Hand-over after the visit to a cleaning contractor for clinics, schools and offices

They fog rooms by hand at night and cannot find the staff. They want a self-driving disinfection robot that goes from room to room and fills each with fine mist. We expect 200 a year. It is a middle-priced product: cost matters, but breakdowns matter more.

**Mist**
- 16 L of water-based disinfectant, mostly dilute hypochlorous acid
- Up to 3 L/h, set by hand on the machine
- Five hours on one charge, driving at full mist
- Mist leaves at least 1.1 m up, above beds and desks, and covers a 5 m circle
- Staff can see the level, and can empty the machine without tipping it

**Building**
- Hard floors, often damp
- Ramps of 8 degrees and door sills of 10 mm
- It must turn on the spot inside a 600 mm circle and stand no taller than 1,450 mm
- 0.8 m/s or better between rooms
- No more than 65 kg empty, since two people load it up a van ramp

**Charging**
They keep their wall docks. Each has three sprung contacts, 97, 121 and 145 mm above the floor, which meet the front of the machine: plus, minus and a docking signal, at 29.4 V and 7 A. A flat machine must be full again within ten hours.

**People**
- It must stop for people, obstacles and stair heads, and have an emergency stop within easy reach
- Staff must be able to push it out of a doorway, even with a dead battery
- Someone will shove it at the top: allow 110 N there without damage

Processes and suppliers are open.

# The design

**What a night's round asks**

Three demands pull against each other: 16 L of liquid, an outlet above 1.1 m, and a base that turns in a 600 mm circle. I take 55 kg as the dry mass. With 16 kg in the tank and about 3 kg in the fogging basin, the full robot is 74 kg. On 8 degrees it pulls downhill with 74 x 9.81 x sin 8° = 101 N. The other load case is the 110 N shove at the head.

The base is 520 mm across its bumper, which leaves 40 mm all round for steering error. The full 600 would steady it by only about 15%.

**Making the mist**

Air nozzles need a compressor, with its noise, and wet the floor nearby. I choose a bought ultrasonic module: six discs, 170 W, 3 L/h. It hangs in a polypropylene basin with 40 mm of liquid over the discs. A 60 mm fan blows filtered air down past a baffle, and the fog rises through a 75 mm pipe, the mast and ten outlets in a round head. Where the pipes come apart, the upper one plugs into the lower, so condensate runs back.

**Tank above basin**

Swapping the two would move 16 kg down and about 7 kg up by some 220 mm. That lowers the full robot's centre of mass by only 9 x 220 / 74 = 27 mm, and buries the filler. So the tank is on top, filled under a lift-off cover and read through a front window. A peristaltic pump meters liquid down, and shuts the line when it stands. Tank and basin drain by gravity to two couplings at the rear.

**Staying on the floor**

Two driven wheels on the middle line turn the robot on the spot; one twin castor in front and two single ones behind carry the rest. Fixed drive wheels fail at the foot of a ramp: the castors bridge 175 x tan 8° x 163 / 338 = 12 mm, and the tyres hang. Each wheel therefore slides on two 12 mm rods, 12 mm up and 18 mm down.

Four springs of 72 N, with the wheel units' own weight, put about 370 N on the tyres. The rear castors stand only 174 mm apart, so a 10 mm anti-roll bar joins both wheels and lets the body stand on their 370 mm track.

**Torque and grip**

A geared motor inboard of each wheel has no room: the battery's guard leaves under 30 mm beside the wheel carrier. I use 165 mm hub motors with direct drive.

- Climbing: with about 15 N of rolling resistance, 116 N x 0.0825 m / 2 = 4.8 N m a wheel, against 6 rated and 15 peak.
- Speed: 700 degrees a second gives 1.0 m/s.
- Holding: 101 N x 0.0825 m = 8.3 N m, against 12 from two spring-applied brakes.
- Grip: 116 / 370 = a friction of 0.31.

**Five hours on a charge**

At full mist, on the move, the robot takes 240 W. Five hours from 90% of a pack need 1,333 Wh. In lead-acid that is nearly 40 kg and breaks the 65 kg limit. A 60 Ah lithium pack, 25.2 V nominal, holds 1,512 Wh in 8 kg; one of 55 Ah, 1,386 Wh, would fall short once it had lost 4% of its capacity. The 84 cells lie in two banks of 7 x 6, which take 152 x 130 x 140 mm of the case's 180 x 140 x 150. It sits low behind the front castor and comes out downward through a hatch. Three nickel-plated brass strips on the front meet the dock.

**A tall head on a light body**

The head ends at 1,274 mm. Going to 1,450 would raise the shove's moment at the mast's foot from 51 to 70 N m for no gain in use. The mast is 95 x 3 PVC tube, screwed into a socket.

- Mast foot, at its thread relief (87 outside, 80 bore): 51 N m / 18,400 mm³ = 2.8 MPa.
- The 10 mm ABS ledge under the housing's top, at its central hole: half of 53 N m on 201 x 10 mm, 8 MPa.
- Side bushes that hold the housing: 93 N m / (2 x 0.274 m) = 170 N each, or 6 MPa mean on a 3 mm wall.

ABS yields at about 40 MPa.

**Processes for 200 a year**

Injection tools for covers this large do not pay back. Base shells, collar, side panels and both halves of the head are vacuum-formed ABS, which asks for draft, round edges and splits where a groove would lock the tool. Front, top and rear of the housing are one hot-bent sheet.

The tank is rotationally moulded polypropylene, drafted both ways from its parting, with a chimney for the fog pipe. Frame plates are laser-cut steel; the 6 mm bottom plate weighs about 5 kg, which helps low down. Ribs and carriers are milled aluminium. Small shaped covers are printed in PA12.

**Seeing, stopping, pushing free**

A lidar looks out of a slot between base and body. Three sonars, five floor sensors and a switch strip inside each bumper half back it up. While it mists, the robot keeps to 0.3 m/s and stops in 0.3² / (2 x 1.5) = 30 mm plus about 15 for reaction. The two front floor sensors lead the front castor by 58 mm once it trails.

At 1 m/s that lead is far too short, so full speed is for mapped, clear ways only, and stair heads are also walled off on the map. Maps err, and a stop takes 1² / (2 x 1.5) + 0.05 = 0.38 m, more on a damp floor. So a sensor must also see the floor 0.5 m ahead of the castor; which one reads wet, shiny floors over the robot's whole width, and where it sits, is to be worked out. Stops in the wet are to be tested. The stop button stands on a sloping pod at the rear, about 690 mm high. A second button frees the brakes, and a pull knob does so by cable when the pack is dead.

**Leads and hoses**

Two posts bored 22 mm carry every lead from base to body, each sealed by a bung that stands 10 mm above the wet module's floor. Sealed plugs sit above the collar's rim. The mast has no wires. Spills run out of the tray through scuppers. Feed hoses are fluororubber, drain hoses EPDM.

**Building and opening it**

The base is built upward from its bottom plate and wired from above before the top plate closes it. The wet module is built on its own, set on two dowels and joined while it is open all round. The collar drops on, then the housing, held by four side screws, and the mast is screwed in by hand.

**Check against the brief**

- 16 L: met as drawn when filled to the neck, without margin. A thicker moulded wall would miss it, so the first tank is to be gauged and the mould corrected if it falls short. Hand setting by a front knob: met.
- 3 L/h: met at the discs by the module's rating; some of it condenses and runs back, so the head misses it; by how much is to be tested. Will the buyer take that, or a seventh disc at 28 W more, which makes up for 3 / 6 = 0.5 L/h at most? The pack would then last only 1,361 Wh / 268 W = 5.1 h, with next to nothing left for ageing. Five hours: to be tested, 1,361 Wh / 240 W = 5.7 h with a new pack, enough until 12% of its capacity is lost if the 240 W prove right.
- Outlets above 1.1 m: met, 1.25 m. The 5 m circle: to be tested.
- Visible level: met. The window shows it from 41 to 143 mm above the tank's floor, of 170, and so hides about the last 4 L and the top 2.5 L. There the lamp behind the window flashes, once for each litre left or still to go in; the float's place tells which. It is run by a level sensor with steps of 10 mm, 0.9 L, which also stops the mist when the tank runs low. The lamp shares the mist's supply. While the robot sleeps at the dock, a touch on the bumper lights it for a minute; with the stop button pressed, the charging cord in or the main switch off the window stays dark, so the tank is filled with the robot switched on.
- Emptying without tipping: met, but for about 20 ml that stay in the tank's bosses.
- Size: met, 520 mm and 1,274 mm. Mass: met by the estimate of 55 kg, to be weighed.
- Ramp: met for torque and brakes; it needs a friction of 0.31, to be tested on damp floors.
- Sill: to be tested. From rest on a damp floor grip is marginal, so the robot backs off for a run-up.
- 0.8 m/s: met, on mapped, clear ways only.
- Dock contacts: met for height, by 19 mm strips centred at 97, 121 and 145 mm. They lie 9 mm behind the bumper's edge, so the reach of the docks' contacts must be measured. Recharge: to be tested, 60 Ah / 7 A = 8.6 h, about 9.8 with the taper. Awake, the electronics take up to 1 A of the 7, which would make it 60 Ah / 6 A = 10 h before the taper, so lights, lidar and computer sleep at the dock. Router and sensors stay on with 3.8 W, about 0.15 A: 60 Ah / 6.85 A = 8.8 h, about 10 with the taper, which leaves no margin. So these must be switched off there too, and the taper measured on the pack.
- Stopping for people: to be tested. For stair heads: missed at full speed where the map errs, until a sensor sees far enough ahead; at 0.3 m/s to be tested. Stop button and pushing free: provided, the latter with about 15 N on level floor; how hard and how low to push over a sill is to be worked out.
- 110 N shove: missed as a lasting push, which tips even the full robot (726 N x 0.125 m / 1.23 m = 74 N). As a short shove its stresses are low; the bonded seams are to be tested.
- Cost: not costed.
- Breakdowns: not shown. The lives of discs, pump tube and fan, and how the stainless atomizer bears hypochlorous acid, are to be settled with their makers.

Weak spots: a steady push of about 55 N at the head tips the empty robot (540 N x 0.125 m / 1.23 m), because there is one castor in front. A sprung mast foot must give way before the robot tips, on ramps too; its force and fog seal are to be worked out. Changing the battery means draining the robot and laying it over. Its 55 kg can crush someone, so a safe change is missed until a ramped stand lets the pack down under the upright robot, through a trap that is shut while the castors cross it; the stand's height, its ramp and the trap's lock are to be worked out. Renewing the discs means taking off housing and tank; whether the buyer can live with that stays open until their life is known.

The model that follows does not yet have the floor sensor, the sprung mast foot and the battery stand; these three hold up its release.

design.py (build123d, millimetres) builds the pieces and their assembly, and ends with product, the parts list, where each made piece names the folder of its shop programs. Its other words: bodies: what moves as one, the first standing still; joins: how the copies of a body hold; joints: a tree, each at 0 in the pose drawn; after: joints that move first; holds_by: the pair that keeps a setting, or hand, or load; loose: taken away before the rest moves; stops: copies that meet at the end of a range; loops: pins that close a linkage; rolls: how it runs on the floor; springs: their two ends; cables: drawn only; order: each copy with the way it comes from, and how far; show: about six seconds of the product at work; comes_out: pulls right out; along: threaded on before the wire is fixed; in_place: wound, tied or threaded where it sits; carries: the load of its use; yearly: how many are made in a year; spec: the ratings, loads, sizes and flows of such a product; drives: what moves each axis; tools: tool points with their payload. Part 1 of 5:

FILE: design.py
"""Autonomous mist disinfection robot: a sprung two-wheel chassis under a 16 L ultrasonic fogger."""
import math
from collections import namedtuple
from functools import cache

from build123d import *


LOW = (Align.CENTER, Align.CENTER, Align.MIN)
HIGH = (Align.CENTER, Align.CENTER, Align.MAX)
PITCH = {3: 0.5, 4: 0.7, 5: 0.8, 6: 1.0, 12: 1.5, 20: 1.5}
CLEAR = {3: 3.4, 3.5: 4, 4: 4.5, 5: 5.5, 6: 6.6, 10: 10.5}
CLINCH = {3: (4.2, 6.3, 1.5), 4: (5.4, 7.9, 2), 5: (6.4, 8.7, 2)}  # self-clinching nuts: shank, body, height
GLUE_LINE = 0.1
SINK = 2.24  # head of an ISO 10642 screw over its thread


def polar(bearing, r, z=None):
    x, y = r * math.sin(math.radians(bearing)), -r * math.cos(math.radians(bearing))
    return (x, y) if z is None else (x, y, z)


def both(*points):
    """Each point and its twin across the middle plane."""
    return [(s * p[0], *p[1:]) for p in points for s in (1, -1)]


def corners(x, y):
    return both((x, -y), (x, y))


def on(place, points):
    """Where points of a placed piece lie in plan."""
    return [tuple((place * Pos(p)).position)[:2] for p in points]


# Base shells
BASE_R, SHELL_WALL, SEAM = 250, 4, 0.2
SHELL_Z, SHOULDER_Z, SHOULDER_R, BASE_TOP, OPENING_R = 33.8, 216, 3, 222, 211  # the shells pass over the rub rail
RING_H, LOWER_RING_Z, UPPER_RING_Z = 11, 66.2, 324.3
GROOVE_R, GROOVE_PLAY, GROOVE_DRAFT, GROOVE_ROOT, DIFFUSER_T, HALF_ARC = 245.8, 0.15, 0.7, 2, 2, 179.8
LED_W, LED_FEED, LED_HOLE = 8, 84, 5  # bearing of the strips' leads
SHELL_SCREW_Z, SHELL_SINK, SHELL_SET_IN = (107, 191), 10, 0.5
SKIRT_SCREW_Z, FRONT_SKIRT, REAR_SKIRT = 46, (16, 42), (16, 42, 87)
STRIP_ARC, STRIP_H, STRIP_T, STRIP_Z = 28.8, 19, 1, (97, 121, 145)
STUD_FLANGE, STUD_HOLE = 5.5, 6
SONAR_Z, SONAR_BEARINGS, SONAR_HOLE = 186, (0, 90, -90), 24
BEZEL_D, BEZEL_H, SONAR_D, SONAR_T, SONAR_BARREL, SONAR_L = 51, 4, 45, 2.5, 16, 22
BEZEL_TUBE, BEZEL_WALL, BEZEL_TAB, BEZEL_TAB_ARC, BEZEL_SLIT, BEZEL_BARB = 19, 1.4, 12, 30, 5, 0.8
RECESS_R, RECESS_Z, RECESS_W, RECESS_H, RECESS_CORNER, RECESS_EDGE = 236, 150, 132, 76, 12, 8  # rear switch recess
RECESS_HOLES = {"main": (-46, 0, 26), "charge": (0, 19, 26), "hand": (0, -18, 20), "usb": (46, 0, 28)}
SWITCH_PANEL_T, SWITCH_PANEL_R, SWITCH_PANEL_SCREWS = 3, RECESS_R - SHELL_WALL - 0.1, corners(22, 28)
BARRELS, BARREL_PLAY = {"stop": 16, "release": 16, "main": 19, "charge": 16, "hand": 16, "usb": 22}, 0.2
RAIL_R, RAIL_W, RAIL_H, RAIL_EDGE, RAIL_SCREWS = 260, 14, 9, 2, (19, 43, 87)
RAIL_WALL, RAIL_KEYHOLE, RAIL_LEAD = 1.5, 5.8, 3  # a hollow rubber profile, which gives 7 past the point where it senses a touch
RIBBON_W, RIBBON_H, RIBBON_ARC, RIBBON_FEED, RIBBON_NOTCH = 9, 5, 164, (-81, 237), 6  # a ribbon switch inside each rail

# Frame
BOTTOM_Z, BOTTOM_T, BOTTOM_R, BOTTOM_EDGE = 26, 6, RAIL_R - RAIL_W, 0.4
FLOOR_Z, RAIL_Z = BOTTOM_Z + BOTTOM_T, BOTTOM_Z + BOTTOM_T / 2
HOOP_R, HOOP_T, HOOP_H = 245.9, 4, 24
RIB_BEARING, RIB_T, RIB_IN, RIB_FOOT, RIB_STEP = 57, 12, 186, 240, 58
RIB_BEARINGS = (RIB_BEARING, -RIB_BEARING, 180 - RIB_BEARING, RIB_BEARING - 180)
RIB_FOOT_SCREWS, RIB_TOP_SCREWS, RIB_WINDOW, RIB_WINDOW_R = (199, 227), (196, 216), (209, 85.5, 26, 110), 10
BLOCK_Z, BLOCK_T = 203, 12
RIB_H, TOP_Z, TOP_T, TOP_R = BLOCK_Z - FLOOR_Z, BLOCK_Z + BLOCK_T, 4, 210
CLIFF_BEARINGS = {"right": 21, "left": -21, "rear": 180, "right wheel": 51, "left wheel": -51}  # sensors that look at the floor, ahead of the castors and of each tyre
CLIFFS, CLIFF_D, CLIFF_PITCH, CLIFF_L, CLIFF_NUT_H = [polar(b, 228) for b in CLIFF_BEARINGS.values()], 12, 1, 45, 4

# Top plate and lidar slot
TOP_SCREWS = [(183, -86), (188, -64), (188, 64), (183, 86)]
KEYHOLE, KEYHOLE_D, KEYHOLE_SLIT = (135, -108), 14, 4
LIDAR_Y, LIDAR_FOOT, LIDAR_FOOT_H, LIDAR_PITCH, LIDAR_D, LIDAR_H, LIDAR_HOLE = -165, 56, 9, 46, 53, 51, 16
SIDE_POST, SLOT_POST_D = (135, 65), 12
SLOT_POSTS = [(0, -105), *both(SIDE_POST)]
CABLE_POST, CABLE_POST_D, CABLE_BORE, CABLE_POST_PCD = (112, 125), 40, 22, 31  # a harness plug passes beside a lead
POST_LEADS = {"right": {"supply": (0, -4, 6), "stop": (0, 4, 5)}, "left": {"signal": (0, -4, 4), "front light": (-3, 3, 3), "rear light": (3, 3, 3)}}  # place in the bore, diameter
BUNG_D, BUNG_H, BUNG_RIB = 26, 20, 0.8  # seals the post's top, and stands 10 over the wet module's floor
CABLE_POSTS = both(CABLE_POST)
POST_BOLTS = [polar(a, CABLE_POST_PCD / 2) for a in (0, 120, 240)]
POST_SCREWS = [p for post in CABLE_POSTS for p in on(Pos(post), POST_BOLTS)]
SLOT_Z, DECK_Z = TOP_Z + TOP_T, 280
POST_H = DECK_Z - SLOT_Z

# Wheels: 6.5 inch hub motors on sprung carriers
WHEEL_D, WHEEL_W, WHEEL_X, RIM_D = 165, 45, 185, 132
BUMP, DROOP = 12, 18  # the castors bridge 12.2 at the foot of an 8 degree ramp
AXLE_Z, AXLE_D, AXLE_FLATS = WHEEL_D / 2, 15, 12
WHEEL_SLOT, CAP_NOTCH = (55, 170), (44, 48)  # a wheel comes out downward once its cap is off
ROD_X, ROD_Y, ROD_D, ROD_SOCKET, ROD_SEAT = 138, 42, 12, 12.02, 4  # both ends of a rod stand in bored sockets
BUSH_D, BUSH_L = 21, 57  # LM12LUU ball bush
CARRIER_W, CARRIER_L, CARRIER_H, CAP_L, CAP_T, CAP_GAP, CAP_SCREWS = 36, 120, 61, 40, 8, 0.2, corners(9, 14)
CAP_Z = AXLE_Z - AXLE_FLATS / 2 - CAP_T
CARRIER_Z = CAP_Z + CAP_T + CAP_GAP
PAD_D, PAD_T, ROD_PASS = 16, 3, 13
LOWER_D, LOWER_BORE, LOWER_H = 26, 12.1, CARRIER_Z - DROOP - PAD_T - FLOOR_Z
ROD_Z, ROD_L = FLOOR_Z - ROD_SEAT, BLOCK_Z - FLOOR_Z + 2 * ROD_SEAT
CARRIER_TOP, CARRIER_IN, SPRING_SEAT_T = CARRIER_Z + CARRIER_H, ROD_X - CARRIER_W / 2, 2.5
SPRING_Z = CARRIER_TOP + SPRING_SEAT_T
SPRING_D, SPRING_WIRE, SPRING_COILS, SPRING_L, SPRING_FREE = 18, 1.8, 12, BLOCK_Z - SPRING_Z, 97  # 72 N each: 370 N on the tyres, and 195 N on the castors with the tank empty
STOP_POST_L = BLOCK_Z - CARRIER_TOP - BUMP - PAD_T
UPPER_OUTLINE = [(122, 78), (152, 112), (183, 131), (196, 112)]
UPPER_SCREWS = [polar(b, r) for b in (RIB_BEARING, 180 - RIB_BEARING) for r in RIB_TOP_SCREWS]
ROD_SEATS = [(ROD_X, -ROD_Y), (ROD_X, ROD_Y)]
SIDES = [Rot(0, 0, 0), Rot(0, 0, 180)]

# Anti-roll bar: it makes both wheels rise together, so that the robot stands on their whole track
BAR_D, BAR_BEND, BAR_ARM_X, BAR_END_X, BAR_PIVOT, BAR_END, BAR_PLAY = 10, 15, 82, CARRIER_IN - 0.5, (104, 52), (50, 77), 0.3  # the carriers' faces keep it in the middle
SLIDE_T, SADDLE_X, SADDLE_L, SADDLE_H, SADDLE_SCREW = 12, 44, 38, BAR_PIVOT[1] - FLOOR_Z, 12
FORK_OUTLINE, FORK_ROOT, FORK_SCREWS, FORK_THREAD = [(12, 92), (32, 62), (64, 62), (64, 92), (28, 128), (12, 128)], 43, [(20, 100), (20, 120)], 10

# Castors: a twin in front and two single wheels at the rear, which meet a 10 mm step 20 below their axles or more
CASTOR_W, CASTOR_TREAD, REAR_TREAD, BRACKET_W, BRACKET_FOOT, BRACKET_SCREW = 48, 16.5, 22, 54, 28, (20, 17)
Castor = namedtuple("Castor", "wheel wheels high trail stem r bearings well sheet")
FRONT_CASTOR = Castor(wheel=75, wheels=2, high=87, trail=20, stem=20, r=175, bearings=(0,), well=130, sheet=4)
REAR_CASTOR = Castor(wheel=65, wheels=1, high=85, trail=19, stem=15, r=185, bearings=(152, -152), well=108, sheet=3)
CASTORS = (FRONT_CASTOR, REAR_CASTOR)

# Battery, shelves and boards
BATTERY, BATTERY_Y, FOAM_T, FOAM_SQUEEZED, BATTERY_PAD = (180, 150, 140), -33, 5, 3.5, (150, 24)  # 7S12P of 21700 cells in two banks
BATTERY_PLUG, BATTERY_PLUG_AT = (16, 22, 24), (-78, 14)  # on the pack's front, just above the hatch
BAY_W, BAY_Y, HATCH_T, HATCH_W, HATCH_Y, HATCH_SCREWS = 184, (-135, 44), 4, 200, (-150, 59), both((75, -142), (75, 51))  # the pack comes out downward
GUARD_T, GUARD_SPAN, GUARD_W, GUARD_L, GUARD_H = 1.5, 182, 140, 226, BATTERY[2] + FOAM_SQUEEZED - BOTTOM_T
GUARD_SCREWS, GUARD_TAB, GUARD_TAB_H = both((105, -60), (105, -10)), 60, 25
GUARD_Z, STANDOFF_H, BOARD_T, BOARD_CORNER, BOARD_HOLE = FLOOR_Z + GUARD_H, 8, 1.6, 3, 3.2
SHELF_T, SHELF_SPAN, SHELF_H, SHELF_L, SHELF_Y, SHELF_LEG, SHELF_W, SHELF_D = 2, 196, 74, 240, 46, (68, 108), 186, 130
SHELF_SCREWS, SPACERS, SPACER_H = both((112, 77), (112, 99)), both((83, 55), (83, 167)), 40
SHELF_Z = FLOOR_Z + SHELF_H + SHELF_T
UPPER_SHELF_Z = SHELF_Z + SPACER_H
DRIVER, COMPUTER, UNIT_Y, UNIT_EARS, EAR_T = (128, 97, 31), (128, 104, 38), 111, corners(70, 30), 2
ROUTER, ROUTER_AT, ROUTER_EARS = (56, 56, 24), (50, 9), both((32, 0))
POWER_BOARD, POWER_HOLES, DRIVE_FUSE, FUSE_PEG = (172, 80), [*corners(79, 33), (0, -33), (0, 33)], (56, 31), 2.4
POWER_AT = Pos(0, -63) * Rot(0, 0, 180)  # its blade fuses lie right behind the front shell
MOTION_BOARD, MOTION_AT, MOTION_HOLES = (100, 60), (-39, 10), corners(43, 20)
MIST_BOARD, MIST_AT, MIST_HOLES, CONVERTER = (130, 84), (5, 385), corners(59, 36), (100, 64, 30)
POWER_PLUGS = {"battery": (78, 10), "dock": (66, -33), "charge": (48, -33), "driver": (8, 20), "body": (8, 0), "main": (34, -33), "stop": (17, -35),
               "computer": (-11, -35), "router": (-21, -35), "motion": (-38, -35), "brakes": (-62, 34)}
MOTION_PLUGS = {"supply": (-26, 25), "driver": (-7, 25), "computer": (8, 25), "body": (22, 25), "left cliff": (-32.5, -25), "left sonar": (-19.5, -25),
                "front sonar": (-5, -25), "right sonar": (9.5, -25), "right cliff": (22.5, -25), "front ribbon": (33, -25), "rear cliff": (45, 7),
                "left wheel cliff": (-3, -17.5), "right wheel cliff": (10, -17.5), "rear ribbon": (45, -7), "lower ring": (-45, -7.5), "upper ring": (-45, 7.5)}
MIST_PLUGS = {"atomizer": (-38, 33), "tank level": (-16, 35), "fan": (0, 35), "basin level": (17, 35), "pump": (36, 35), "knob": (-54, 5), "supply": (54, 8), "signal": (54, -12),
              "lamp": (-10, 17)}

# Collar
TRAY_Z, TRAY_TOP, COLLAR_WALL, TRAY_DRAFT, TRAY_EDGE, POST_PLAY = 276, UPPER_RING_Z - GLUE_LINE, 4, 1.1, 3, 1
COLLAR_Z, CREASE_Z, COLLAR_TOP, COLLAR_LAND, COLLAR_PLAY, COLLAR_CORNER = UPPER_RING_Z + RING_H + GLUE_LINE, 341, 440, 3.2, 1.5, 5.5  # it lies loose on the light ring
CREASE_R, SCOOP_Z, SCOOP_FLOOR, SCOOP_R = 249.8, 408, 97, 36
SIDE_SCREW_Y, SIDE_SCREW_Z, ACCESS_D = 137, 388, 14
BAND_T, BAND_Z, BAND_H, BAND_ARC, SPRUNG_ARC = 3, 316, 18, 359.8, 356  # the gap lets the light band follow the tray by 2.7 in radius
DECK_T, DECK_R, DECK_X, WING_X, WING_Y = 4, 230, 157, 204, 95
ARM_T, ARM_BEND, ARM_KNEE, ARM_ROOT, ARM_R, ARM_EYE, ARM_PLAY = 4, 4, 26, 60, 9, 7, 1  # the side brackets; their eyes take up the scatter in height
ARM_STUDS, ARM_SLOT = corners(191, 70), 10  # the slots take up a lean of 1.2 degrees either way
TRAY_SCREWS = both((145, -60), (60, -200), (60, 200))
DOWELS, DOWEL_D, DOWEL_L, DOWEL_HOLE = both((140, -20)), 6, 20, 7
SCUPPER_D, OVERFLOW_OUT, *SCUPPERS = 12, *[polar(b, 238) for b in (150, 35, -35, 130, -130)]  # what is spilt runs off outside the base

# Housing
BOX_X, BOX_Y, BOX_Z, BOX_TOP, BOX_R, BEVEL, BOX_WALL = 175, 174, 374, 752, 35, 13, 3
BOX_SEAM_Z, BOX_SEAM_DEEP = 538, 0.4  # a hairline round the box, level with the tank's floor
WINDOW_W, WINDOW_L, WINDOW_Z, WINDOW_LAP, PANE_T = 18, 123, 644.5, 6, 2
PANEL_W, PANEL_H, PANEL_R, PANEL_T, PANEL_Z, PANEL_HOLE = 139, 91, 6, 3, 482.5, 44
POT_HOLE, POT_TAB, POT_SHAFT, POT_FLAT, POT_L = 7.3, 7.8, 6, 4.5, 15
KNOB_D, KNOB_SKIRT, KNOB_SKIRT_H, KNOB_H, KNOB_RIBS, KNOB_GAP = 35, 40, 5, 15.5, 30, 0.5
FLUTE_D, POINTER_AT, POINTER_L, POINTER_W, POINTER_DEEP = 2.5, 8, 8, 1.5, 0.6
KNOB_BORE, KNOB_DEEP, NUT_ROOM, NUT_ROOM_DEEP, KNOB_SCREW_Z, KNOB_SCREW_L = 6.05, 12, 14, 4.5, 8, 12
COVER_X, COVER_Y, COVER_R, COVER_T, COVER_PLAY, COVER_LIFT = 138, 131, 14, 4, 1, 17
GROOVE_W, GROOVE_DEEP, GROOVE_PITCH, FINGER_HOLE, FINGER_D = 4, 1, 13, (108, 0), 20
LEDGE_T, LEDGE_BEVEL, SWITCH_ROOM, SIDE_HOLE, SIDE_LEAD_IN, SIDE_WASHER = 10, 9, 44, 9.5, 2, (6.4, 17, 3)
SIDE_BUSH_D, SIDE_BUSH_L, SIDE_BUSH_FLOOR, SIDE_BUSH_BORE, SIDE_BUSH_PLAY = 12, 22, 8, 9, 0.1
LAP_W, LAP_REACH, LAP_T, LAP_L, LAP_Z = 12, 8, 3, 340, 546  # strips behind the upright seams
LOUVRE, LOUVRES, LOUVRE_PITCH, LOUVRE_Z, FILTER = (76, 5), 5, 8, 495.5, (90, 64, 5)  # rear air intake
HOLDER, HOLDER_RIM, HOLDER_PLAY, HOLDER_BAR = (103, 62, 7.5), 6, 0.3, 2
POD_W, POD_Z, POD_TOP, POD_OUT, POD_FLAT, POD_WALL, POD_BUTTONS = 116, 640, 713, 55, 10, 3, {"stop": -25, "release": 33}  # on the rear wall
POD_SCREWS, POD_BOSS, POD_PILOT, POD_LEAD = both((51, 649), (51, 704)), (9, 15), 11.5, (657, 16)
COVER_Z = BOX_TOP - BOX_WALL
LEDGE_Z, ARM_X = COVER_Z - LEDGE_T, BOX_X - BOX_WALL - ARM_PLAY - ARM_T
BEVEL_IN = BOX_X - BEVEL + BOX_WALL - (BOX_WALL + GLUE_LINE) * math.sqrt(2)  # where the bevel's glue line meets the wrap's inner face
LEDGE_X = BEVEL_IN + LEDGE_BEVEL

# Mast and head
MAST_D, MAST_WALL, MAST_Z, MAST_TOP = 95, 3, 783, 1186
SOCKET_D, SOCKET_Z, SOCKET_KNEE, SOCKET_TOP, SOCKET_LIP, SOCKET_PCD = 118, COVER_Z + COVER_T, 767, 785, 99, 106
BADGE_W, BADGE_TOP_W, BADGE_Y = 86, 44, 61
SPIGOT_Z, SPIGOT_BORE, CORD, CORD_GAP, MAST_SEAL_Z, RISER_SEAL_Z = 724, 60, 3, 2.4, 778.5, 733
MAST_SEAT, MAST_THREAD, MAST_PITCH, MAST_THREAD_TOP, FOOT_BORE, SOCKET_PILOT = 758, 90, 2, 773, 80, 13
RELIEF, RELIEF_DEEP, RELIEF_PLAY = 3.3, 1.5, 0.3  # run-out of the 2 mm threads
SOCKET_SCREWS = [polar(a, SOCKET_PCD / 2) for a in (45, 135, 225, 315)]
NECK_D, NECK_H, NECK_SPIGOT, NECK_BORE, BOWL_HOLE = 116, 10, 25, 82, 90
HEAD_D, HEAD_WALL, HEAD_TOP, DOME_R, DOME_EDGE, BOWL_RIM, BOWL_EDGE = 262, 3, 1274, 325, 10, 1209, 8
HEAD_SEAM, HEAD_DRAFT = 1222, 1.1  # two formed halves, bonded at the rim
HEAD_BAND_R, HEAD_BAND_T, HEAD_BAND_H = HEAD_D / 2 - HEAD_WALL - 0.2, 2, 12  # laps that seam from inside
OUTLETS, OUTLET_D, OUTLET_R = 10, 22, 105
BOWL_Z = MAST_TOP + NECK_H

# Wet module
FOOT_D, FOOT_H, FEET = 20, 8, both((144, -125), (144, 95))
BODY_T, BODY_X, BODY_Y, BODY_LIP, BODY_TOP = 2, ARM_X - SIDE_WASHER[2], 150, 19, 536
BODY_Z = DECK_Z + DECK_T + FOOT_H
BODY_FLOOR, BODY_WINDOW, BODY_NOTCH, WALL_STANDOFF_H = BODY_Z + BODY_T, (480, 180, 70), 30, 6
PLUG, PLUG_Z, PLUG_SEATS = (12, 16, 44), 446, {"supply": (1, 108), "stop": (1, 140), "signal": (-1, 108), "knob": (-1, -108)}  # above the collar's rim
TANK_SHELF_X, TANK_SHELF_LIP, TANK_SHELF_LIP_W, TANK_SHELF_SCREWS = BODY_X, 15, 280, corners(152.5, 120)
TANK_W, TANK_L, TANK_Z, TANK_TOP, TANK_WALL, TANK_R, TANK_CORNER, TANK_DRAFT = 336, 322, BODY_TOP + BODY_T, 727, 4, 10, 24, 1  # 4 clear of all that the housing carries past it
CHANNEL_W, CHANNEL_Y, CHANNEL_FLANK, CHANNEL_LIP, CHANNEL_R = 32, 139, 30, 14, 8  # behind the window
GAUGE_L, BALL_D, LAMP, LAMP_X = 149, 7, (8, 120, 2), -20  # the sight tube between its elbows, its float, and the light beside the pane
TANK_PARTING, CHIMNEY_D, CHIMNEY_R, CHIMNEY_DRAFT = (TANK_Z + TANK_TOP) / 2, 80, 8, 2
SUMP, TANK_DRAIN, BOSS_D, BOSS_H, DIMPLE_R, DIMPLE_DEEP = (95, -50), (-95, 50), 48, 6, 12, 4
TANK_BOSSES = corners(SUMP[0], -SUMP[1])
TANK_PAD, TANK_PAD_X = (16, 100, 20), 135
FILLER, FILLER_HOLE, FILLER_THREAD, FILLER_PITCH, FILLER_TURNS, FILLER_WELL = (-85, 78), 90, 60, 2, 4, 84
FILLER_FLANGE, FILLER_H, FILLER_TUBE, FILLER_LEDGE_T, STRAINER_D, STRAINER_RIM = 100, 8, 68, 2.5, 45, 56
FILLER_CAP_D, FILLER_CAP_T, GRIP_W, GRIP_H, VENT_D, CAP_SEAL_T, CAP_SEAL_SQUEEZED, WELL_SEAL_T = 72, 3, 10, 16, 2.5, 3, 2, 6
TANK_SWITCH, BASIN_SWITCH, SWITCH_THREAD = TANK_BOSSES[1], (-70, 0), 20  # the tank sensor's stem ends over a hollow boss, clear of the floor
SWITCH_BOSS_D, SWITCH_BOSS_H, SWITCH_BOSS_HOLE, TANK_SWITCH_L, BASIN_SWITCH_L = 34, 6, 26, 190, 72
FLOAT_D, FLOAT_H, FLOAT_AT, HIGH_FLOAT_AT = 17, 14, 13, 30  # from the stem's end; the basin's lower float holds 40 over the discs
FACE_SEALS = {20: (2, 25, 1.6), 12: (1.5, 16, 1.2)}  # O-rings under a hexagon, by its thread: cord, and diameter and depth of the seat
BASIN_W, BASIN_L, BASIN_Y, BASIN_Z, BASIN_H, BASIN_WALL, BASIN_R, BASIN_EDGE, BASIN_DRAFT, BASIN_FLANGE = 230, 190, 18, 318, 140, 3, 30, 15, 4, 18
BASIN_SCREWS, BASIN_POST_AT, BASIN_POST_D = on(Pos(0, BASIN_Y), [*corners(125, 45), *corners(55, 105)]), (136, 107), 12
BASIN_POSTS, FLANGE_Z = on(Pos(0, BASIN_Y), corners(*BASIN_POST_AT)), BASIN_Z + BASIN_H - BASIN_WALL
BASIN_RING_T, BASIN_RING_IN, BASIN_RING_OUT, BASIN_RING_EAR = 3, 1.5, 20, 8
GASKET_T, GASKET_SQUEEZED = 6, 4
LID_T, SLEEVE_D, SLEEVE_HOLE, LID_WASHER_T = 10, 6, 6.5, 0.8
LID_Z = BASIN_Z + BASIN_H + GASKET_SQUEEZED
LID_TOP = LID_Z + LID_T
RISER_D, RISER_WALL, RISER_SEAT, RISER_TOP, RISER_LEAD_IN = 75, 2, 6, 743, 1
ATOMIZER, ATOMIZER_Y, ATOMIZER_Z, ATOMIZER_EARS, GLAND_AT = (160, 76, 40), -10, 333, corners(88, 28), (-68, -40)
HANGER_D, HANGER_SEAT = 10, 5
HANGERS, HANGER_L = on(Pos(0, ATOMIZER_Y), ATOMIZER_EARS), LID_Z + HANGER_SEAT - ATOMIZER_Z - EAR_T
FAN_S, FAN_T, FAN_BORE, FAN_Y, FAN_HOLES = 60, 25, 57, 78, corners(25, 25)
DUCT_W, DUCT_H, DUCT_WALL, DUCT_FRONT, DUCT_FLOOR, DUCT_END, DUCT_SCREWS, DUCT_RIM = 84, 47, 2, 44, 115, 167, both((49, 95)), 6
DUCT_MOUTH, DUCT_SEAL_W, DUCT_SEAL_T, DUCT_RAMP, FAN_LEAD = (DUCT_W - 2 * DUCT_WALL, DUCT_H - 2 * DUCT_WALL), 10, 6, (3, 5), (66, 4)
BAFFLE_Y, BAFFLE_X, BAFFLE_LEG, BAFFLE_H, BAFFLE_T, BAFFLE_R, BAFFLE_SEAT = 43, 42, 50, 37, 3, 6, 2
SPUD_HOLE, SPUD_FLANGE, SPUD_FLANGE_T, SPUD_PILOT, BARB_D, BARB_RIDGE, BARB_L, BARB_BORE = 10, 18, 2, 3, 4.4, 4.9, 9, 2.5
HOSE_D, HOSE_BORE, HOSE_REACH, DRAIN_D, DRAIN_BORE, HOSE_BEND = 6, 4, 50, 11, 8, 3  # no hose bends tighter than three diameters
PORT_Z = (LID_TOP + TANK_Z - BOSS_H) / 2
PORT_RISE, PUMP_PORTS, PUMP_EARS = PORT_Z - LID_TOP, 20, both((30, 35))
FEED, PUMP_AT = (SUMP[0] - PUMP_PORTS, SUMP[1]), (SUMP[0] - PUMP_PORTS / 2, SUMP[1] + HOSE_REACH)
ELBOW_HOLE, ELBOW_RISE, TAIL_D, TAIL_L, TAIL_BORE = 12, 16, 8.4, 16, 6
DRAIN, DRAIN_Z, DOWNPIPE, OVERFLOW_X, OVERFLOW_Z = (0, 75), BASIN_Z - ELBOW_RISE, (TANK_DRAIN[0], 146), 25, 440
COUPLING_D, COUPLING_HOLE, COUPLING_L, COUPLING_FLANGE = 16, 16.5, 12, 22
COUPLING_BEARINGS, DRAIN_SLACK = [-165, math.degrees(math.atan2(DOWNPIPE[0], -DOWNPIPE[1]))], (40, 180)  # the basin's hose has an S to give by
PILOT = {3.5: 2.8}  # holes for tapping screws


# ---------------------------------------------------------------- shared features
def radial(bearing, r, z):
    """A place on an upright cylinder: its z points outward and its y up."""
    return Rot(0, 0, bearing) * Pos(0, -r, z) * Rot(90, 0, 0)


def facing_up(points, z):
    return [Pos(x, y, z) for x, y in points]


def facing_down(points, z):
    return [Pos(x, y, z) * Rot(180, 0, 0) for x, y in points]


def turned(*profile, arc=360):
    """A solid of revolution from (radius, height) corners; a third number rounds that corner."""
    with BuildPart() as part:
        with BuildSketch(Plane.XZ) as section:
            Polygon(*[p[:2] for p in profile], align=None)
            for r, z, radius in [p for p in profile if len(p) == 3]:
                fillet(section.vertices().sort_by_distance((r, z, 0))[0], radius)
        revolve(axis=Axis.Z, revolution_arc=arc)
    return part.part


def ring(inner, outer, z0, z1, arc=360):
    return turned((inner, z0), (outer, z0), (outer, z1), (inner, z1), arc=arc)


def point_of(d):
    return d / 2 / math.tan(math.radians(59))


@cache
def drilled(d, depth):
    """A blind hole below z = 0, with the drill's point."""
    return turned((0, 1), (d / 2, 1), (d / 2, -depth), (0, -depth - point_of(d)))


def core_depth(d, depth):
    return depth + 3 * PITCH[d]


@cache
def tapped(d, depth):
    """A blind tapped hole below z = 0."""
    core, end = (d - PITCH[d]) / 2, core_depth(d, depth)
    return turned((0, 1), (d / 2, 1), (d / 2, -depth), (core, -depth), (core, -end), (0, -end - point_of(2 * core)))


@cache
def sunk(d, depth, mouth=None):
    """A countersunk clearance hole below z = 0."""
    r, top = CLEAR[d] / 2, (mouth or SINK * d) / 2
    return turned((0, 1), (top + 1, 1), (r, r - top), (r, -depth), (0, -depth))


def bent(path, t, r):
    """The section of a sheet t thick along its middle line, with inside radius r."""
    with BuildSketch() as section:
        with BuildLine():
            FilletPolyline(*path, radius=r + t / 2)
        trace(line_width=t)
    return section.sketch


def hat(span, height, length, t):
    """Middle line of a hat section: clear span and height inside, length over its feet."""
    x = (span + t) / 2
    return [(-length / 2, t / 2), (-x, t / 2), (-x, height + t / 2), (x, height + t / 2), (x, t / 2), (length / 2, t / 2)]


def stations(way, radius):
    """Point and heading wherever a way of straight runs begins or ends a bend."""
    way = [Vector(p) for p in way]
    runs = [(b - a).normalized() for a, b in zip(way, way[1:])]
    found = [(way[0], runs[0])]
    for corner, before, after in zip(way[1:], runs, runs[1:]):
        lead = radius * math.tan(math.radians(before.get_angle(after)) / 2)
        found += [(corner - before * lead, before), (corner + after * lead, after)]
    return found + [(way[-1], runs[-1])]


def swept(d, bore, radius, *way):
    """A rod or hose along straight runs, bent round each corner."""
    points = stations(way, radius)
    with BuildPart() as rod:
        with BuildLine() as path:
            for k, ((start, heading), (end, _)) in enumerate(zip(points, points[1:])):
                if k % 2:
                    TangentArc(start, end, tangent=heading)
                else:
                    Line(start, end)
        with BuildSketch(Plane(points[0][0], z_dir=points[0][1])):
            Circle(d / 2)
            if bore:
                Circle(bore / 2, mode=Mode.SUBTRACT)
        sweep(path=path.line)
    return rod.part


def spot(place, *at):
    return tuple((place * Pos(*at)).position)


def holes(points, d):
    """Through holes along z in the part that is being built."""
    with Locations(*points):
        Cylinder(d / 2, 3000, mode=Mode.SUBTRACT)


def sealed_thread(at, d):
    """A tapped hole from above, with the seat of an O-ring."""
    cord, seat, deep = FACE_SEALS[d]
    with Locations(at):
        CounterBoreHole(d / 2, seat / 2, deep)


def cut(tool, places):
    with Locations(*places):
        add(tool, mode=Mode.SUBTRACT)


# ---------------------------------------------------------------- frame
def bracket_places(castor):
    return [Rot(0, 0, b) * Pos(0, -castor.r, FLOOR_Z) for b in castor.bearings]


def bracket_path(castor):
    span = castor.well + 2
    return hat(span, castor.high - FLOOR_Z, span + 2 * BRACKET_FOOT, castor.sheet)


def bracket_screws(castor):
    return corners(castor.well / 2 + 1 + BRACKET_SCREW[0], BRACKET_SCREW[1])


def bracket_feet(castor):
    return [p for place in bracket_places(castor) for p in on(place, bracket_screws(castor))]


RAIL_BEARINGS = [h + s * b for h in (0, 180) for b in RAIL_SCREWS for s in (1, -1)]
SKIRT_BEARINGS = [h + s * b for h, row in ((0, FRONT_SKIRT), (180, REAR_SKIRT)) for b in row for s in (1, -1)]
RIB_FEET = [polar(b, r) for b in RIB_BEARINGS for r in RIB_FOOT_SCREWS]
SADDLE_FEET = on(Pos(0, BAR_PIVOT[0]), corners(SADDLE_X, SADDLE_SCREW))
GUARD_FEET = on(Pos(0, BATTERY_Y), GUARD_SCREWS)
BOTTOM_HOLES = RIB_FEET + both(*ROD_SEATS)
BOTTOM_THREADS = bracket_feet(FRONT_CASTOR) + bracket_feet(REAR_CASTOR) + GUARD_FEET + SHELF_SCREWS + SADDLE_FEET
RAIL_THREAD, RAIL_SEATS = 8, [radial(b, BOTTOM_R, BOTTOM_T / 2) for b in RAIL_BEARINGS]
SKIRT_SEATS = [radial(b, HOOP_R, SKIRT_SCREW_Z - FLOOR_Z) for b in SKIRT_BEARINGS]


def bay_outline(width, ends, well):
    """A rounded rectangle between two places along y, and the front castor's well added to it or taken from it."""
    with BuildSketch() as outline:
        with Locations((0, sum(ends) / 2)):
            RectangleRounded(width, ends[1] - ends[0], 4)
        with Locations((0, -FRONT_CASTOR.r)):
            Circle(FRONT_CASTOR.well / 2, mode=well)
        fillet(outline.vertices().filter_by(lambda v: abs(v.Y - ends[0]) < 0.1 and 1 < abs(v.X) < FRONT_CASTOR.well / 2), 3)
    return outline.sketch


def bottom_outline():
    with BuildSketch() as outline:
        Circle(BOTTOM_R)
        with Locations(*both((WHEEL_X, 0))):
            RectangleRounded(*WHEEL_SLOT, 6, mode=Mode.SUBTRACT)
        with Locations(*both((ROD_X + 6, 0))):
            RectangleRounded(CAP_NOTCH[0] + 12, CAP_NOTCH[1], 6, mode=Mode.SUBTRACT)
        add(bay_outline(BAY_W, BAY_Y, Mode.ADD), mode=Mode.SUBTRACT)
        with Locations(*[polar(b, REAR_CASTOR.r) for b in REAR_CASTOR.bearings]):
            Circle(REAR_CASTOR.well / 2, mode=Mode.SUBTRACT)
        with PolarLocations(BOTTOM_R, 2, RIBBON_FEED[0] - 90):  # the ribbons' leads pass under the hoop, bedded in sealant
            SlotCenterToCenter(2 * (BOTTOM_R - RIBBON_FEED[1]), RIBBON_NOTCH, mode=Mode.SUBTRACT)
    return outline.sketch


def rod_socket():
    CounterBoreHole(CLEAR[6] / 2, ROD_SOCKET / 2, ROD_SEAT)
    CounterSinkHole(CLEAR[6] / 2, ROD_SOCKET / 2 + EDGE, counter_sink_angle=90)


@cache
def make_bottom_plate():
    with BuildPart() as plate:
        extrude(bottom_outline(), BOTTOM_T)
        chamfer(plate.edges().group_by(Axis.Z)[0], BOTTOM_EDGE)  # where a hand reaches under the robot
        holes(BOTTOM_HOLES, CLEAR[6])
        holes(BOTTOM_THREADS, 5)
        holes(HATCH_SCREWS, 4)
        holes(CLIFFS, CLIFF_D)
        cut(tapped(3, RAIL_THREAD), RAIL_SEATS)
        with Locations(*facing_up(both(*ROD_SEATS), BOTTOM_T)):
            rod_socket()
    return plate.part


def hatch_outline():
    return bay_outline(HATCH_W, HATCH_Y, Mode.SUBTRACT)


@cache
def make_battery_hatch():
    """The battery stands on it. With the robot drained and laid over, four screws and one plug free the pack."""
    with BuildPart() as hatch:
        extrude(hatch_outline(), HATCH_T)
        cut(sunk(4, HATCH_T), facing_down(HATCH_SCREWS, 0))
    return hatch.part


@cache
def make_hoop():
    with BuildPart() as hoop:
        add(ring(HOOP_R - HOOP_T, HOOP_R, 0, HOOP_H, BAND_ARC), rotation=(0, 0, 90))
        with Locations(*SKIRT_SEATS):
            Cylinder(2, 4 * HOOP_T, mode=Mode.SUBTRACT)
    return hoop.part


@cache
def castor_bracket(castor):
    with BuildPart() as bracket:
        with BuildSketch(Plane.XZ):
            add(bent(bracket_path(castor), castor.sheet, castor.sheet))
        extrude(amount=BRACKET_W / 2, both=True)
        holes(bracket_screws(castor), CLEAR[5])
        holes([(0, 0)], CLEAR[10])
    return bracket.part


def make_castor_bracket():
    return castor_bracket(REAR_CASTOR)


def make_front_castor_bracket():
    return castor_bracket(FRONT_CASTOR)


RIB_OUTLINE = [(RIB_IN, 0), (RIB_FOOT, 0), (RIB_FOOT, RIB_STEP), (HOOP_R, RIB_STEP + 8), (HOOP_R, RIB_H), (RIB_IN, RIB_H)]
RIB_THREADS = {(6, 13): [Pos(r, 0) * Rot(90, 0, 0) for r in RIB_FOOT_SCREWS] + [Pos(r, RIB_H) * Rot(-90, 0, 0) for r in RIB_TOP_SCREWS],
               (4, 11): [Pos(HOOP_R, z - FLOOR_Z) * Rot(0, 90, 0) for z in SHELL_SCREW_Z]}


@cache
def make_frame_rib():
    """Lies flat: x is the radius, y the height above the bottom plate. The step clears the light groove."""
    with BuildPart() as rib:
        with BuildSketch() as outline:
            Polygon(*RIB_OUTLINE, align=None)
            fillet(outline.vertices().sort_by_distance((RIB_FOOT, RIB_STEP, 0))[0], RIB_WINDOW_R)
            with Locations(RIB_WINDOW[:2]):
                RectangleRounded(*RIB_WINDOW[2:], RIB_WINDOW_R, mode=Mode.SUBTRACT)
        extrude(amount=RIB_T / 2, both=True)
        for size, places in RIB_THREADS.items():
            cut(tapped(*size), places)
    return rib.part


POST_HOLES = [(SLOT_POSTS, CLEAR[6]), (CABLE_POSTS, CABLE_BORE)]
LIDAR_SCREWS = on(Pos(0, LIDAR_Y), corners(LIDAR_PITCH / 2, LIDAR_PITCH / 2))


def top_outline():
    with BuildSketch() as outline:
        Circle(TOP_R)
        with Locations(*both(KEYHOLE)):  # finger holes with a slit to the edge
            Circle(KEYHOLE_D / 2, mode=Mode.SUBTRACT)
            Rectangle(KEYHOLE_SLIT, TOP_R, align=(Align.CENTER, Align.MAX), mode=Mode.SUBTRACT)
        for points, d in [*POST_HOLES, ([(0, LIDAR_Y)], LIDAR_HOLE)]:
            with Locations(*points):
                Circle(d / 2, mode=Mode.SUBTRACT)
    return outline.sketch


@cache
def make_top_plate():
    with BuildPart() as plate:
        extrude(top_outline(), TOP_T)
        holes(LIDAR_SCREWS, 3)
        holes(POST_SCREWS, CLEAR[4])
        cut(sunk(4, TOP_T), facing_up(both(*TOP_SCREWS), TOP_T))
    return plate.part


POST_THREAD, CABLE_POST_THREAD, EDGE = 14, 10, 0.5


@cache
def post(d, length, both_ends=True):
    """A round bar tapped M6 at its top, or at both ends."""
    with BuildPart() as bar:
        Cylinder(d / 2, length, align=LOW)
        chamfer(bar.edges().filter_by(GeomType.CIRCLE), EDGE)
        cut(tapped(6, POST_THREAD), facing_up([(0, 0)], length) + facing_down([(0, 0)], 0) * both_ends)
    return bar.part


def make_slot_post():
    return post(SLOT_POST_D, POST_H)


@cache
def make_cable_post():
    with BuildPart() as tube:
        add(ring(CABLE_BORE / 2, CABLE_POST_D / 2, 0, POST_H))
        chamfer(tube.edges().filter_by(GeomType.CIRCLE), EDGE)
        cut(tapped(4, CABLE_POST_THREAD), facing_up(POST_BOLTS, POST_H) + facing_down(POST_BOLTS, 0))
    return tube.part


def deck_outline():
    with BuildSketch() as deck:
        Circle(DECK_R)
        Rectangle(2 * DECK_X, 2 * DECK_R, mode=Mode.INTERSECT)
        RectangleRounded(2 * WING_X, 2 * WING_Y, ARM_R)
        for points, d in [*POST_HOLES, (ARM_STUDS, 5)]:
            with Locations(*points):
                Circle(d / 2, mode=Mode.SUBTRACT)
    return deck.sketch


@cache
def make_deck():
    with BuildPart() as deck:
        extrude(deck_outline(), DECK_T)
        holes(TRAY_SCREWS, 4)
        holes(POST_SCREWS, CLEAR[4])
        holes(DOWELS, DOWEL_D)
    return deck.part


ARM_Z = DECK_Z + DECK_T
ARM_H = SIDE_SCREW_Z - ARM_Z
ARM_PATH = [(ARM_X + ARM_T / 2, ARM_H + ARM_R), (ARM_X + ARM_T / 2, ARM_T / 2), (WING_X, ARM_T / 2)]


def arm_outline(root):
    """The upright of a side bracket, from the height root: a web, and two arms that spread to the side screws."""
    with BuildSketch() as arms:
        Polygon((0, root), (WING_Y, root), (WING_Y, ARM_KNEE), (SIDE_SCREW_Y + ARM_R, ARM_H - 2 * ARM_R), (SIDE_SCREW_Y + ARM_R, ARM_H + ARM_R),
                (SIDE_SCREW_Y - ARM_R, ARM_H + ARM_R), (ARM_ROOT, ARM_KNEE), (0, ARM_KNEE), align=None)
        fillet(arms.vertices().filter_by(lambda v: v.X > 0 and v.Y > root), ARM_R - 1)
        with Locations((SIDE_SCREW_Y, ARM_H)):
            Circle(ARM_EYE / 2, mode=Mode.SUBTRACT)
        mirror(about=Plane.YZ)
    return arms.sketch


def arm_slots():
    with BuildSketch() as slots:
        with Locations(*ARM_STUDS[::2]):
            SlotOverall(ARM_SLOT, CLEAR[5])
    return slots.sketch


@cache
def make_side_bracket():
    """Slid along its slots until both eyes lie on the wet module's washers, and then locked."""
    with BuildPart() as bracket:
        with BuildSketch(Plane.XZ):
            add(bent(ARM_PATH, ARM_T, ARM_BEND))
        extrude(amount=BODY_Y, both=True)
        with BuildSketch(Plane.YZ):
            add(arm_outline(0))
        extrude(amount=WING_X, mode=Mode.INTERSECT)
        extrude(arm_slots(), ARM_T, mode=Mode.SUBTRACT)
    return bracket.part


# ---------------------------------------------------------------- suspension
BUSH_SEATS = [(0, -ROD_Y), (0, ROD_Y)]
CORNER_R = 5


@cache
def make_lower_block():
    """A sleeve bonded on each rod, which ends the droop; the axle cap is reached between them."""
    with BuildPart() as block:
        add(ring(LOWER_BORE / 2, LOWER_D / 2, 0, LOWER_H))
        chamfer(block.edges().filter_by(GeomType.CIRCLE), EDGE)
    return block.part


def upper_outline():
    with BuildSketch() as outline:
        Polygon(*[(x, -y) for x, y in UPPER_OUTLINE], *UPPER_OUTLINE[::-1], align=None)
        fillet(outline.vertices(), CORNER_R)
    return outline.sketch


POST_HEADS, POST_HEAD_ROOM = [SIDE_POST, (SIDE_POST[0], -SIDE_POST[1])], 12
UPPER_SUNK = [*UPPER_SCREWS, (ROD_X, 0)]


@cache
def make_upper_block():
    with BuildPart() as block:
        extrude(upper_outline(), BLOCK_T)
        with Locations(*facing_down(ROD_SEATS, 0)):
            rod_socket()
        cut(sunk(6, BLOCK_T), facing_up(ROD_SEATS + UPPER_SUNK, BLOCK_T))
        holes(POST_HEADS, POST_HEAD_ROOM)
        holes(TOP_SCREWS, 4)
    return block.part


SLOT_W, SLOT_DEEP, CAP_THREAD = AXLE_D + 0.1, AXLE_FLATS - CAP_GAP, 12

FORK_SEATS = [Pos(-CARRIER_W / 2, y, z - CARRIER_Z) * Rot(0, -90, 0) for y, z in both(*FORK_SCREWS)]  # one pair for each side of the robot


@cache
def make_carrier():
    with BuildPart() as carrier:
        with BuildSketch():
            RectangleRounded(CARRIER_W, CARRIER_L, CORNER_R)
        extrude(amount=CARRIER_H)
        Box(CARRIER_W, SLOT_W, SLOT_DEEP, align=LOW, mode=Mode.SUBTRACT)  # the axle's flats lie in it
        with Locations(*facing_up(BUSH_SEATS, CARRIER_H)):  # the springs' washers keep the bushes in
            CounterBoreHole(ROD_PASS / 2, BUSH_D / 2, BUSH_L)
            CounterSinkHole(ROD_PASS / 2, BUSH_D / 2 + EDGE, counter_sink_angle=90)
        cut(tapped(5, CAP_THREAD), facing_down(CAP_SCREWS, 0))
        cut(tapped(5, FORK_THREAD), FORK_SEATS)
    return carrier.part


@cache
def make_axle_cap():
    """Clamps the axle by its flats."""
    with BuildPart() as cap:
        with BuildSketch():
            RectangleRounded(CARRIER_W, CAP_L, CORNER_R)
        extrude(amount=CAP_T)
        holes(CAP_SCREWS, CLEAR[5])
    return cap.part


def make_guide_rod():
    return post(ROD_D, ROD_L)


def make_stop_post():
    return post(PAD_D, STOP_POST_L, False)


@cache
def make_spring():
    return ring(SPRING_D / 2 - SPRING_WIRE, SPRING_D / 2, 0, SPRING_L)


BAR_HALF = [(BAR_END_X, *BAR_END), (BAR_ARM_X, *BAR_END), (BAR_ARM_X, *BAR_PIVOT)]
BAR_WAY = [(-x, y, z) for x, y, z in BAR_HALF] + BAR_HALF[::-1]
SADDLE_HOLES = [Pos(x, -SADDLE_H, SLIDE_T / 2) * Rot(90, 0, 0) for x in (-SADDLE_SCREW, SADDLE_SCREW)]


@cache
def make_anti_roll_bar():
    return swept(BAR_D, 0, BAR_BEND, *BAR_WAY)


def saddle_outline():
    with BuildSketch() as outline:
        Rectangle(SADDLE_L, SADDLE_H, align=(Align.CENTER, Align.MAX))
        Circle((BAR_D + BAR_PLAY) / 2, mode=Mode.SUBTRACT)
    return outline.sketch


@cache
def make_bar_saddle():
    """Two of them make one bearing of the bar, whose axis is z."""
    with BuildPart() as saddle:
        extrude(saddle_outline(), SLIDE_T)
        with Locations(*SADDLE_HOLES):
            Hole(CLEAR[5] / 2)
    return saddle.part


def fork_outline():
    with BuildSketch() as outline:
        Polygon(*FORK_OUTLINE, align=None)
        fillet(outline.vertices(), 3)
        with Locations((FORK_ROOT + 2 * BAR_D, BAR_END[1])):
            SlotCenterToCenter(4 * BAR_D, BAR_D + BAR_PLAY, mode=Mode.SUBTRACT)
    return outline.sketch


@cache
def make_bar_fork():
    """Lies flat: x runs to the rear, y is the height above the floor. The bar's end slides in its slot."""
    with BuildPart() as fork:
        extrude(fork_outline(), SLIDE_T)
        holes(FORK_SCREWS, CLEAR[5])
    return fork.part


# ---------------------------------------------------------------- battery guard and shelves
BOARD_SEATS = on(POWER_AT, POWER_HOLES) + on(Pos(MOTION_AT), MOTION_HOLES)
ROUTER_SCREWS = on(Pos(ROUTER_AT), ROUTER_EARS)
UNIT_SCREWS = on(Pos(0, UNIT_Y), UNIT_EARS)
GUARD_STANDOFFS, GUARD_NUTS, STANDOFF_HOLE = on(Pos(0, -BATTERY_Y), BOARD_SEATS), on(Pos(0, -BATTERY_Y), ROUTER_SCREWS), 4.2
GUARD_PATH = hat(GUARD_SPAN, GUARD_H, GUARD_L, GUARD_T)
TAB_Y, TAB_Z = BATTERY[1] / 2 + 0.5 + GUARD_T / 2, GUARD_H + GUARD_T / 2
TAB_PATH = [(-TAB_Y, TAB_Z - GUARD_TAB_H), (-TAB_Y, TAB_Z), (TAB_Y, TAB_Z), (TAB_Y, TAB_Z - GUARD_TAB_H)]
SHELF_PATH = hat(SHELF_SPAN, SHELF_H, SHELF_L, SHELF_T)


@cache
def make_battery_guard():
    """Holds the battery down on its hatch and carries the boards; it stays in place when the pack is changed."""
    with BuildPart() as guard:
        with BuildSketch(Plane.XZ):
            add(bent(GUARD_PATH, GUARD_T, GUARD_T))
        extrude(amount=GUARD_W / 2, both=True)
        with BuildSketch(Plane.YZ):
            add(bent(TAB_PATH, GUARD_T, GUARD_T))
        extrude(amount=GUARD_TAB / 2, both=True)
        holes(GUARD_SCREWS, CLEAR[5])
        holes(GUARD_STANDOFFS, STANDOFF_HOLE)
        holes(GUARD_NUTS, CLINCH[3][0])
    return guard.part


def shelf_outline():
    with BuildSketch() as outline:
        with Locations((0, SHELF_Y + SHELF_D / 2)):
            RectangleRounded(SHELF_W, SHELF_D, CORNER_R)
    return outline.sketch


@cache
def make_lower_shelf():
    with BuildPart() as shelf:
        with BuildSketch(Plane.XZ.offset(-SHELF_LEG[0])):
            add(bent(SHELF_PATH, SHELF_T, SHELF_T))
        extrude(amount=SHELF_LEG[0] - SHELF_LEG[1])
        with BuildSketch(Plane.XY.offset(SHELF_H)):
            add(shelf_outline())
        extrude(amount=SHELF_T)
        holes(SHELF_SCREWS, CLEAR[5])
        holes(SPACERS + UNIT_SCREWS, CLINCH[4][0])
    return shelf.part


@cache
def make_upper_shelf():
    with BuildPart() as shelf:
        extrude(shelf_outline(), SHELF_T)
        holes(SPACERS, CLEAR[4])
        holes(UNIT_SCREWS, CLINCH[4][0])
    return shelf.part


@cache
def board(size, mounts):
    with BuildPart() as card:
        with BuildSketch():
            RectangleRounded(*size, BOARD_CORNER)
        extrude(amount=BOARD_T)
        holes(mounts, BOARD_HOLE)
    return card.part


@cache
def make_power_board():
    with BuildPart() as card:
        add(board(POWER_BOARD, tuple(POWER_HOLES)))
        holes([DRIVE_FUSE], FUSE_PEG)
    return card.part


def make_motion_board():
    return board(MOTION_BOARD, tuple(MOTION_HOLES))


def make_mist_board():
    return board(MIST_BOARD, tuple(MIST_HOLES))


# ---------------------------------------------------------------- base shells
SHOULDER_SLOPE = (BASE_TOP - SHOULDER_Z) / (BASE_R - OPENING_R)
RUN_OUT, GROOVE_GAIN = 8, 0.15  # the sheet stays thicker over the groove, where it meets the tool first


@cache
def base_body(inset):
    """The base's outer body, or the room inside its wall. Past the trim lines it runs out in cones."""
    gain, lip = GROOVE_GAIN if inset else 0, BASE_TOP + RUN_OUT * SHOULDER_SLOPE
    root, low, high = GROOVE_R - gain, LOWER_RING_Z - GROOVE_PLAY - gain, LOWER_RING_Z + RING_H + GROOVE_PLAY + gain
    with BuildPart() as body:
        with BuildSketch(Plane.XZ) as section:
            Polygon((-20, -60), (100, -60), (BASE_R - 15, 0), (BASE_R, SHELL_Z - RUN_OUT), (BASE_R, low - GROOVE_DRAFT), (root, low), (root, high),
                    (BASE_R, high + GROOVE_DRAFT), (BASE_R, SHOULDER_Z), (OPENING_R - RUN_OUT, lip), (100, 290), (-20, 290), align=None)
            for r, z, radius in ((BASE_R, SHOULDER_Z, SHOULDER_R), (root, low, GROOVE_ROOT), (root, high, GROOVE_ROOT)):
                fillet(section.vertices().sort_by_distance((r, z, 0))[0], radius)
            if inset:
                offset(amount=-inset)
            Rectangle(2 * BASE_R, 4 * BASE_R, align=(Align.MIN, Align.CENTER), mode=Mode.INTERSECT)
        revolve(axis=Axis.Z)
    return body.part


@cache
def recess_body(inset):
    """The flat seat of the switches, with walls at 45 degrees."""
    with BuildPart() as recess:
        for y in (RECESS_R - inset, BASE_R + 10):
            grow = y - RECESS_R + inset * math.sqrt(2)
            with BuildSketch(Plane.XZ.offset(y)):
                with Locations((0, RECESS_Z)):
                    RectangleRounded(RECESS_W + 2 * grow, RECESS_H + 2 * grow, RECESS_CORNER + grow)
        loft()
        fillet(recess.edges().group_by(Axis.Y)[-1], RECESS_EDGE + inset)
    return recess.part


RECESS_SCREWS = [radial(0, RECESS_R, RECESS_Z) * Pos(at) for at in SWITCH_PANEL_SCREWS]


def shell_screws(skirt):
    return [(s * RIB_BEARING, z) for z in SHELL_SCREW_Z for s in (1, -1)] + [(s * b, SKIRT_SCREW_Z) for b in skirt for s in (1, -1)]


def shell_holes(rear):
    """Radial holes of a half shell: bearing, height, diameter."""
    sonars = [(b, SONAR_Z, SONAR_HOLE) for b in SONAR_BEARINGS if b or not rear]
    return sonars + [(LED_FEED if rear else -LED_FEED, LOWER_RING_Z + RING_H / 2, LED_HOLE)] + [(0, z, STUD_HOLE) for z in STRIP_Z if not rear]


def shell(rear):
    with BuildPart() as room:
        add(base_body(SHELL_WALL))
        if rear:
            add(recess_body(SHELL_WALL), mode=Mode.SUBTRACT)
    with BuildPart() as half:
        add(base_body(0))
        if rear:
            add(recess_body(0), mode=Mode.SUBTRACT)
        add(room.part, mode=Mode.SUBTRACT)
        with Locations((0, -SEAM, SHELL_Z)):
            Box(3 * BASE_R, 2 * BASE_R, 2 * BASE_R, align=(Align.CENTER, Align.MAX, Align.MIN), mode=Mode.INTERSECT)
        holes([(0, 0)], 2 * OPENING_R)
        cut(sunk(4, 2 * SHELL_WALL, SHELL_SINK), [radial(b, BASE_R, z) for b, z in shell_screws(REAR_SKIRT if rear else FRONT_SKIRT)])
        for bearing, z, d in shell_holes(rear):
            with Locations(radial(bearing, BASE_R, z)):
                Cylinder(d / 2, 24, mode=Mode.SUBTRACT)
        for x, z, d in RECESS_HOLES.values() if rear else ():
            with Locations(radial(0, RECESS_R, RECESS_Z) * Pos(x, z)):
                Cylinder(d / 2, 12, mode=Mode.SUBTRACT)
        if rear:
            cut(sunk(3, 2 * SHELL_WALL), RECESS_SCREWS)
    return half.part


@cache
def make_front_shell():
    return shell(False)


@cache
def make_rear_shell():
    return shell(True)


def switch_panel_outline():
    with BuildSketch() as outline:
        RectangleRounded(RECESS_W, RECESS_H, RECESS_CORNER)
        for name, (x, y, d) in RECESS_HOLES.items():
            with Locations((x, y)):
                Circle((BARRELS[name] + BARREL_PLAY) / 2, mode=Mode.SUBTRACT)
    return outline.sketch


@cache
def make_switch_panel():
    """Lies behind the rear shell, whose wall is too thick for the switches' nuts."""
    with BuildPart() as panel:
        extrude(switch_panel_outline(), SWITCH_PANEL_T)
        holes(SWITCH_PANEL_SCREWS, 3)
    return panel.part


RAIL_HOLES = [(RIBBON_FEED[0], BOTTOM_R + RAIL_WALL / 2, RAIL_LEAD),
              *[(s * b, r, d) for b in RAIL_SCREWS for s in (1, -1) for r, d in ((RAIL_R - RAIL_WALL / 2, RAIL_KEYHOLE), (BOTTOM_R + RAIL_WALL / 2, CLEAR[3]))]]


@cache
def make_rub_rail():
    """The screws bear on its inner wall, and pass the outer one by their holes."""
    with BuildPart() as rail:
        with BuildSketch(Plane.XZ):
            with Locations((RAIL_R - RAIL_W / 2, 0)):
                RectangleRounded(RAIL_W, RAIL_H, RAIL_EDGE)
                RectangleRounded(RAIL_W - 2 * RAIL_WALL, RAIL_H - 2 * RAIL_WALL, RAIL_EDGE - RAIL_WALL, mode=Mode.SUBTRACT)
        revolve(axis=Axis.Z, revolution_arc=-180)
        for bearing, r, d in RAIL_HOLES:
            with Locations(radial(bearing, r, 0)):
                Cylinder(d / 2, 2 * RAIL_WALL, mode=Mode.SUBTRACT)
    return rail.part


@cache
def make_diffuser():
    return ring(BASE_R - DIFFUSER_T, BASE_R, 0, RING_H, HALF_ARC)


@cache
def make_charging_strip():
    return ring(BASE_R, BASE_R + STRIP_T, 0, STRIP_H, STRIP_ARC)


@cache
def make_sonar_bezel():
    """z points outward from the shell's face; the back is a saddle on the shell. Four long tabs, rooted at the tube's far end, catch behind the shell."""
    tube, bore, barb = SONAR_HOLE / 2 - 0.1, SONAR_HOLE / 2 - 0.1 - BEZEL_WALL, SONAR_HOLE / 2 + BEZEL_BARB
    catch, root = -SHELL_WALL - 0.3, -SHELL_WALL - 0.3 - BEZEL_TAB
    with BuildPart() as bezel:
        add(turned((0, -3), (BEZEL_D / 2, -3), (BEZEL_D / 2, BEZEL_H, 1), (0, BEZEL_H)))
        with Locations(Pos(0, 0, -BASE_R) * Rot(90, 0, 0)):
            Cylinder(BASE_R, 2 * BEZEL_D, mode=Mode.SUBTRACT)
        add(turned((bore, 1), (tube, 1), (tube, EDGE - BEZEL_TUBE), (tube - EDGE, -BEZEL_TUBE), (bore, -BEZEL_TUBE)))
        with PolarLocations(0, 4, 45 - BEZEL_TAB_ARC / 2):
            add(turned((bore + EDGE, catch), (barb, catch), (barb, catch - 1), (bore + EDGE, catch - 9), arc=BEZEL_TAB_ARC))
        with PolarLocations(0, 4, 45 - BEZEL_TAB_ARC / 2 - BEZEL_SLIT):
            add(ring(bore - 1, barb + 1, catch, catch + 1, BEZEL_TAB_ARC + 2 * BEZEL_SLIT), mode=Mode.SUBTRACT)
        for start in (45 - BEZEL_TAB_ARC / 2 - BEZEL_SLIT, 45 + BEZEL_TAB_ARC / 2):
            with PolarLocations(0, 4, start):
                add(ring(bore - 1, barb + 1, root, catch + 1, BEZEL_SLIT), mode=Mode.SUBTRACT)
        with Locations((0, 0, BEZEL_H)):
            CounterBoreHole(SONAR_BARREL / 2 + 0.2, SONAR_D / 2 + 0.2, SONAR_T)
    return bezel.part


# ---------------------------------------------------------------- collar
def tray_radius(z):
    return BASE_R - (TRAY_TOP - z) * math.tan(math.radians(TRAY_DRAFT))


def tray_body(top):
    return turned((0, TRAY_Z), (tray_radius(TRAY_Z), TRAY_Z, TRAY_EDGE), (tray_radius(top), top), (0, top))


COUPLINGS = [radial(b, tray_radius(DRAIN_Z + COUPLING_FLANGE / 2), DRAIN_Z) for b in COUPLING_BEARINGS]
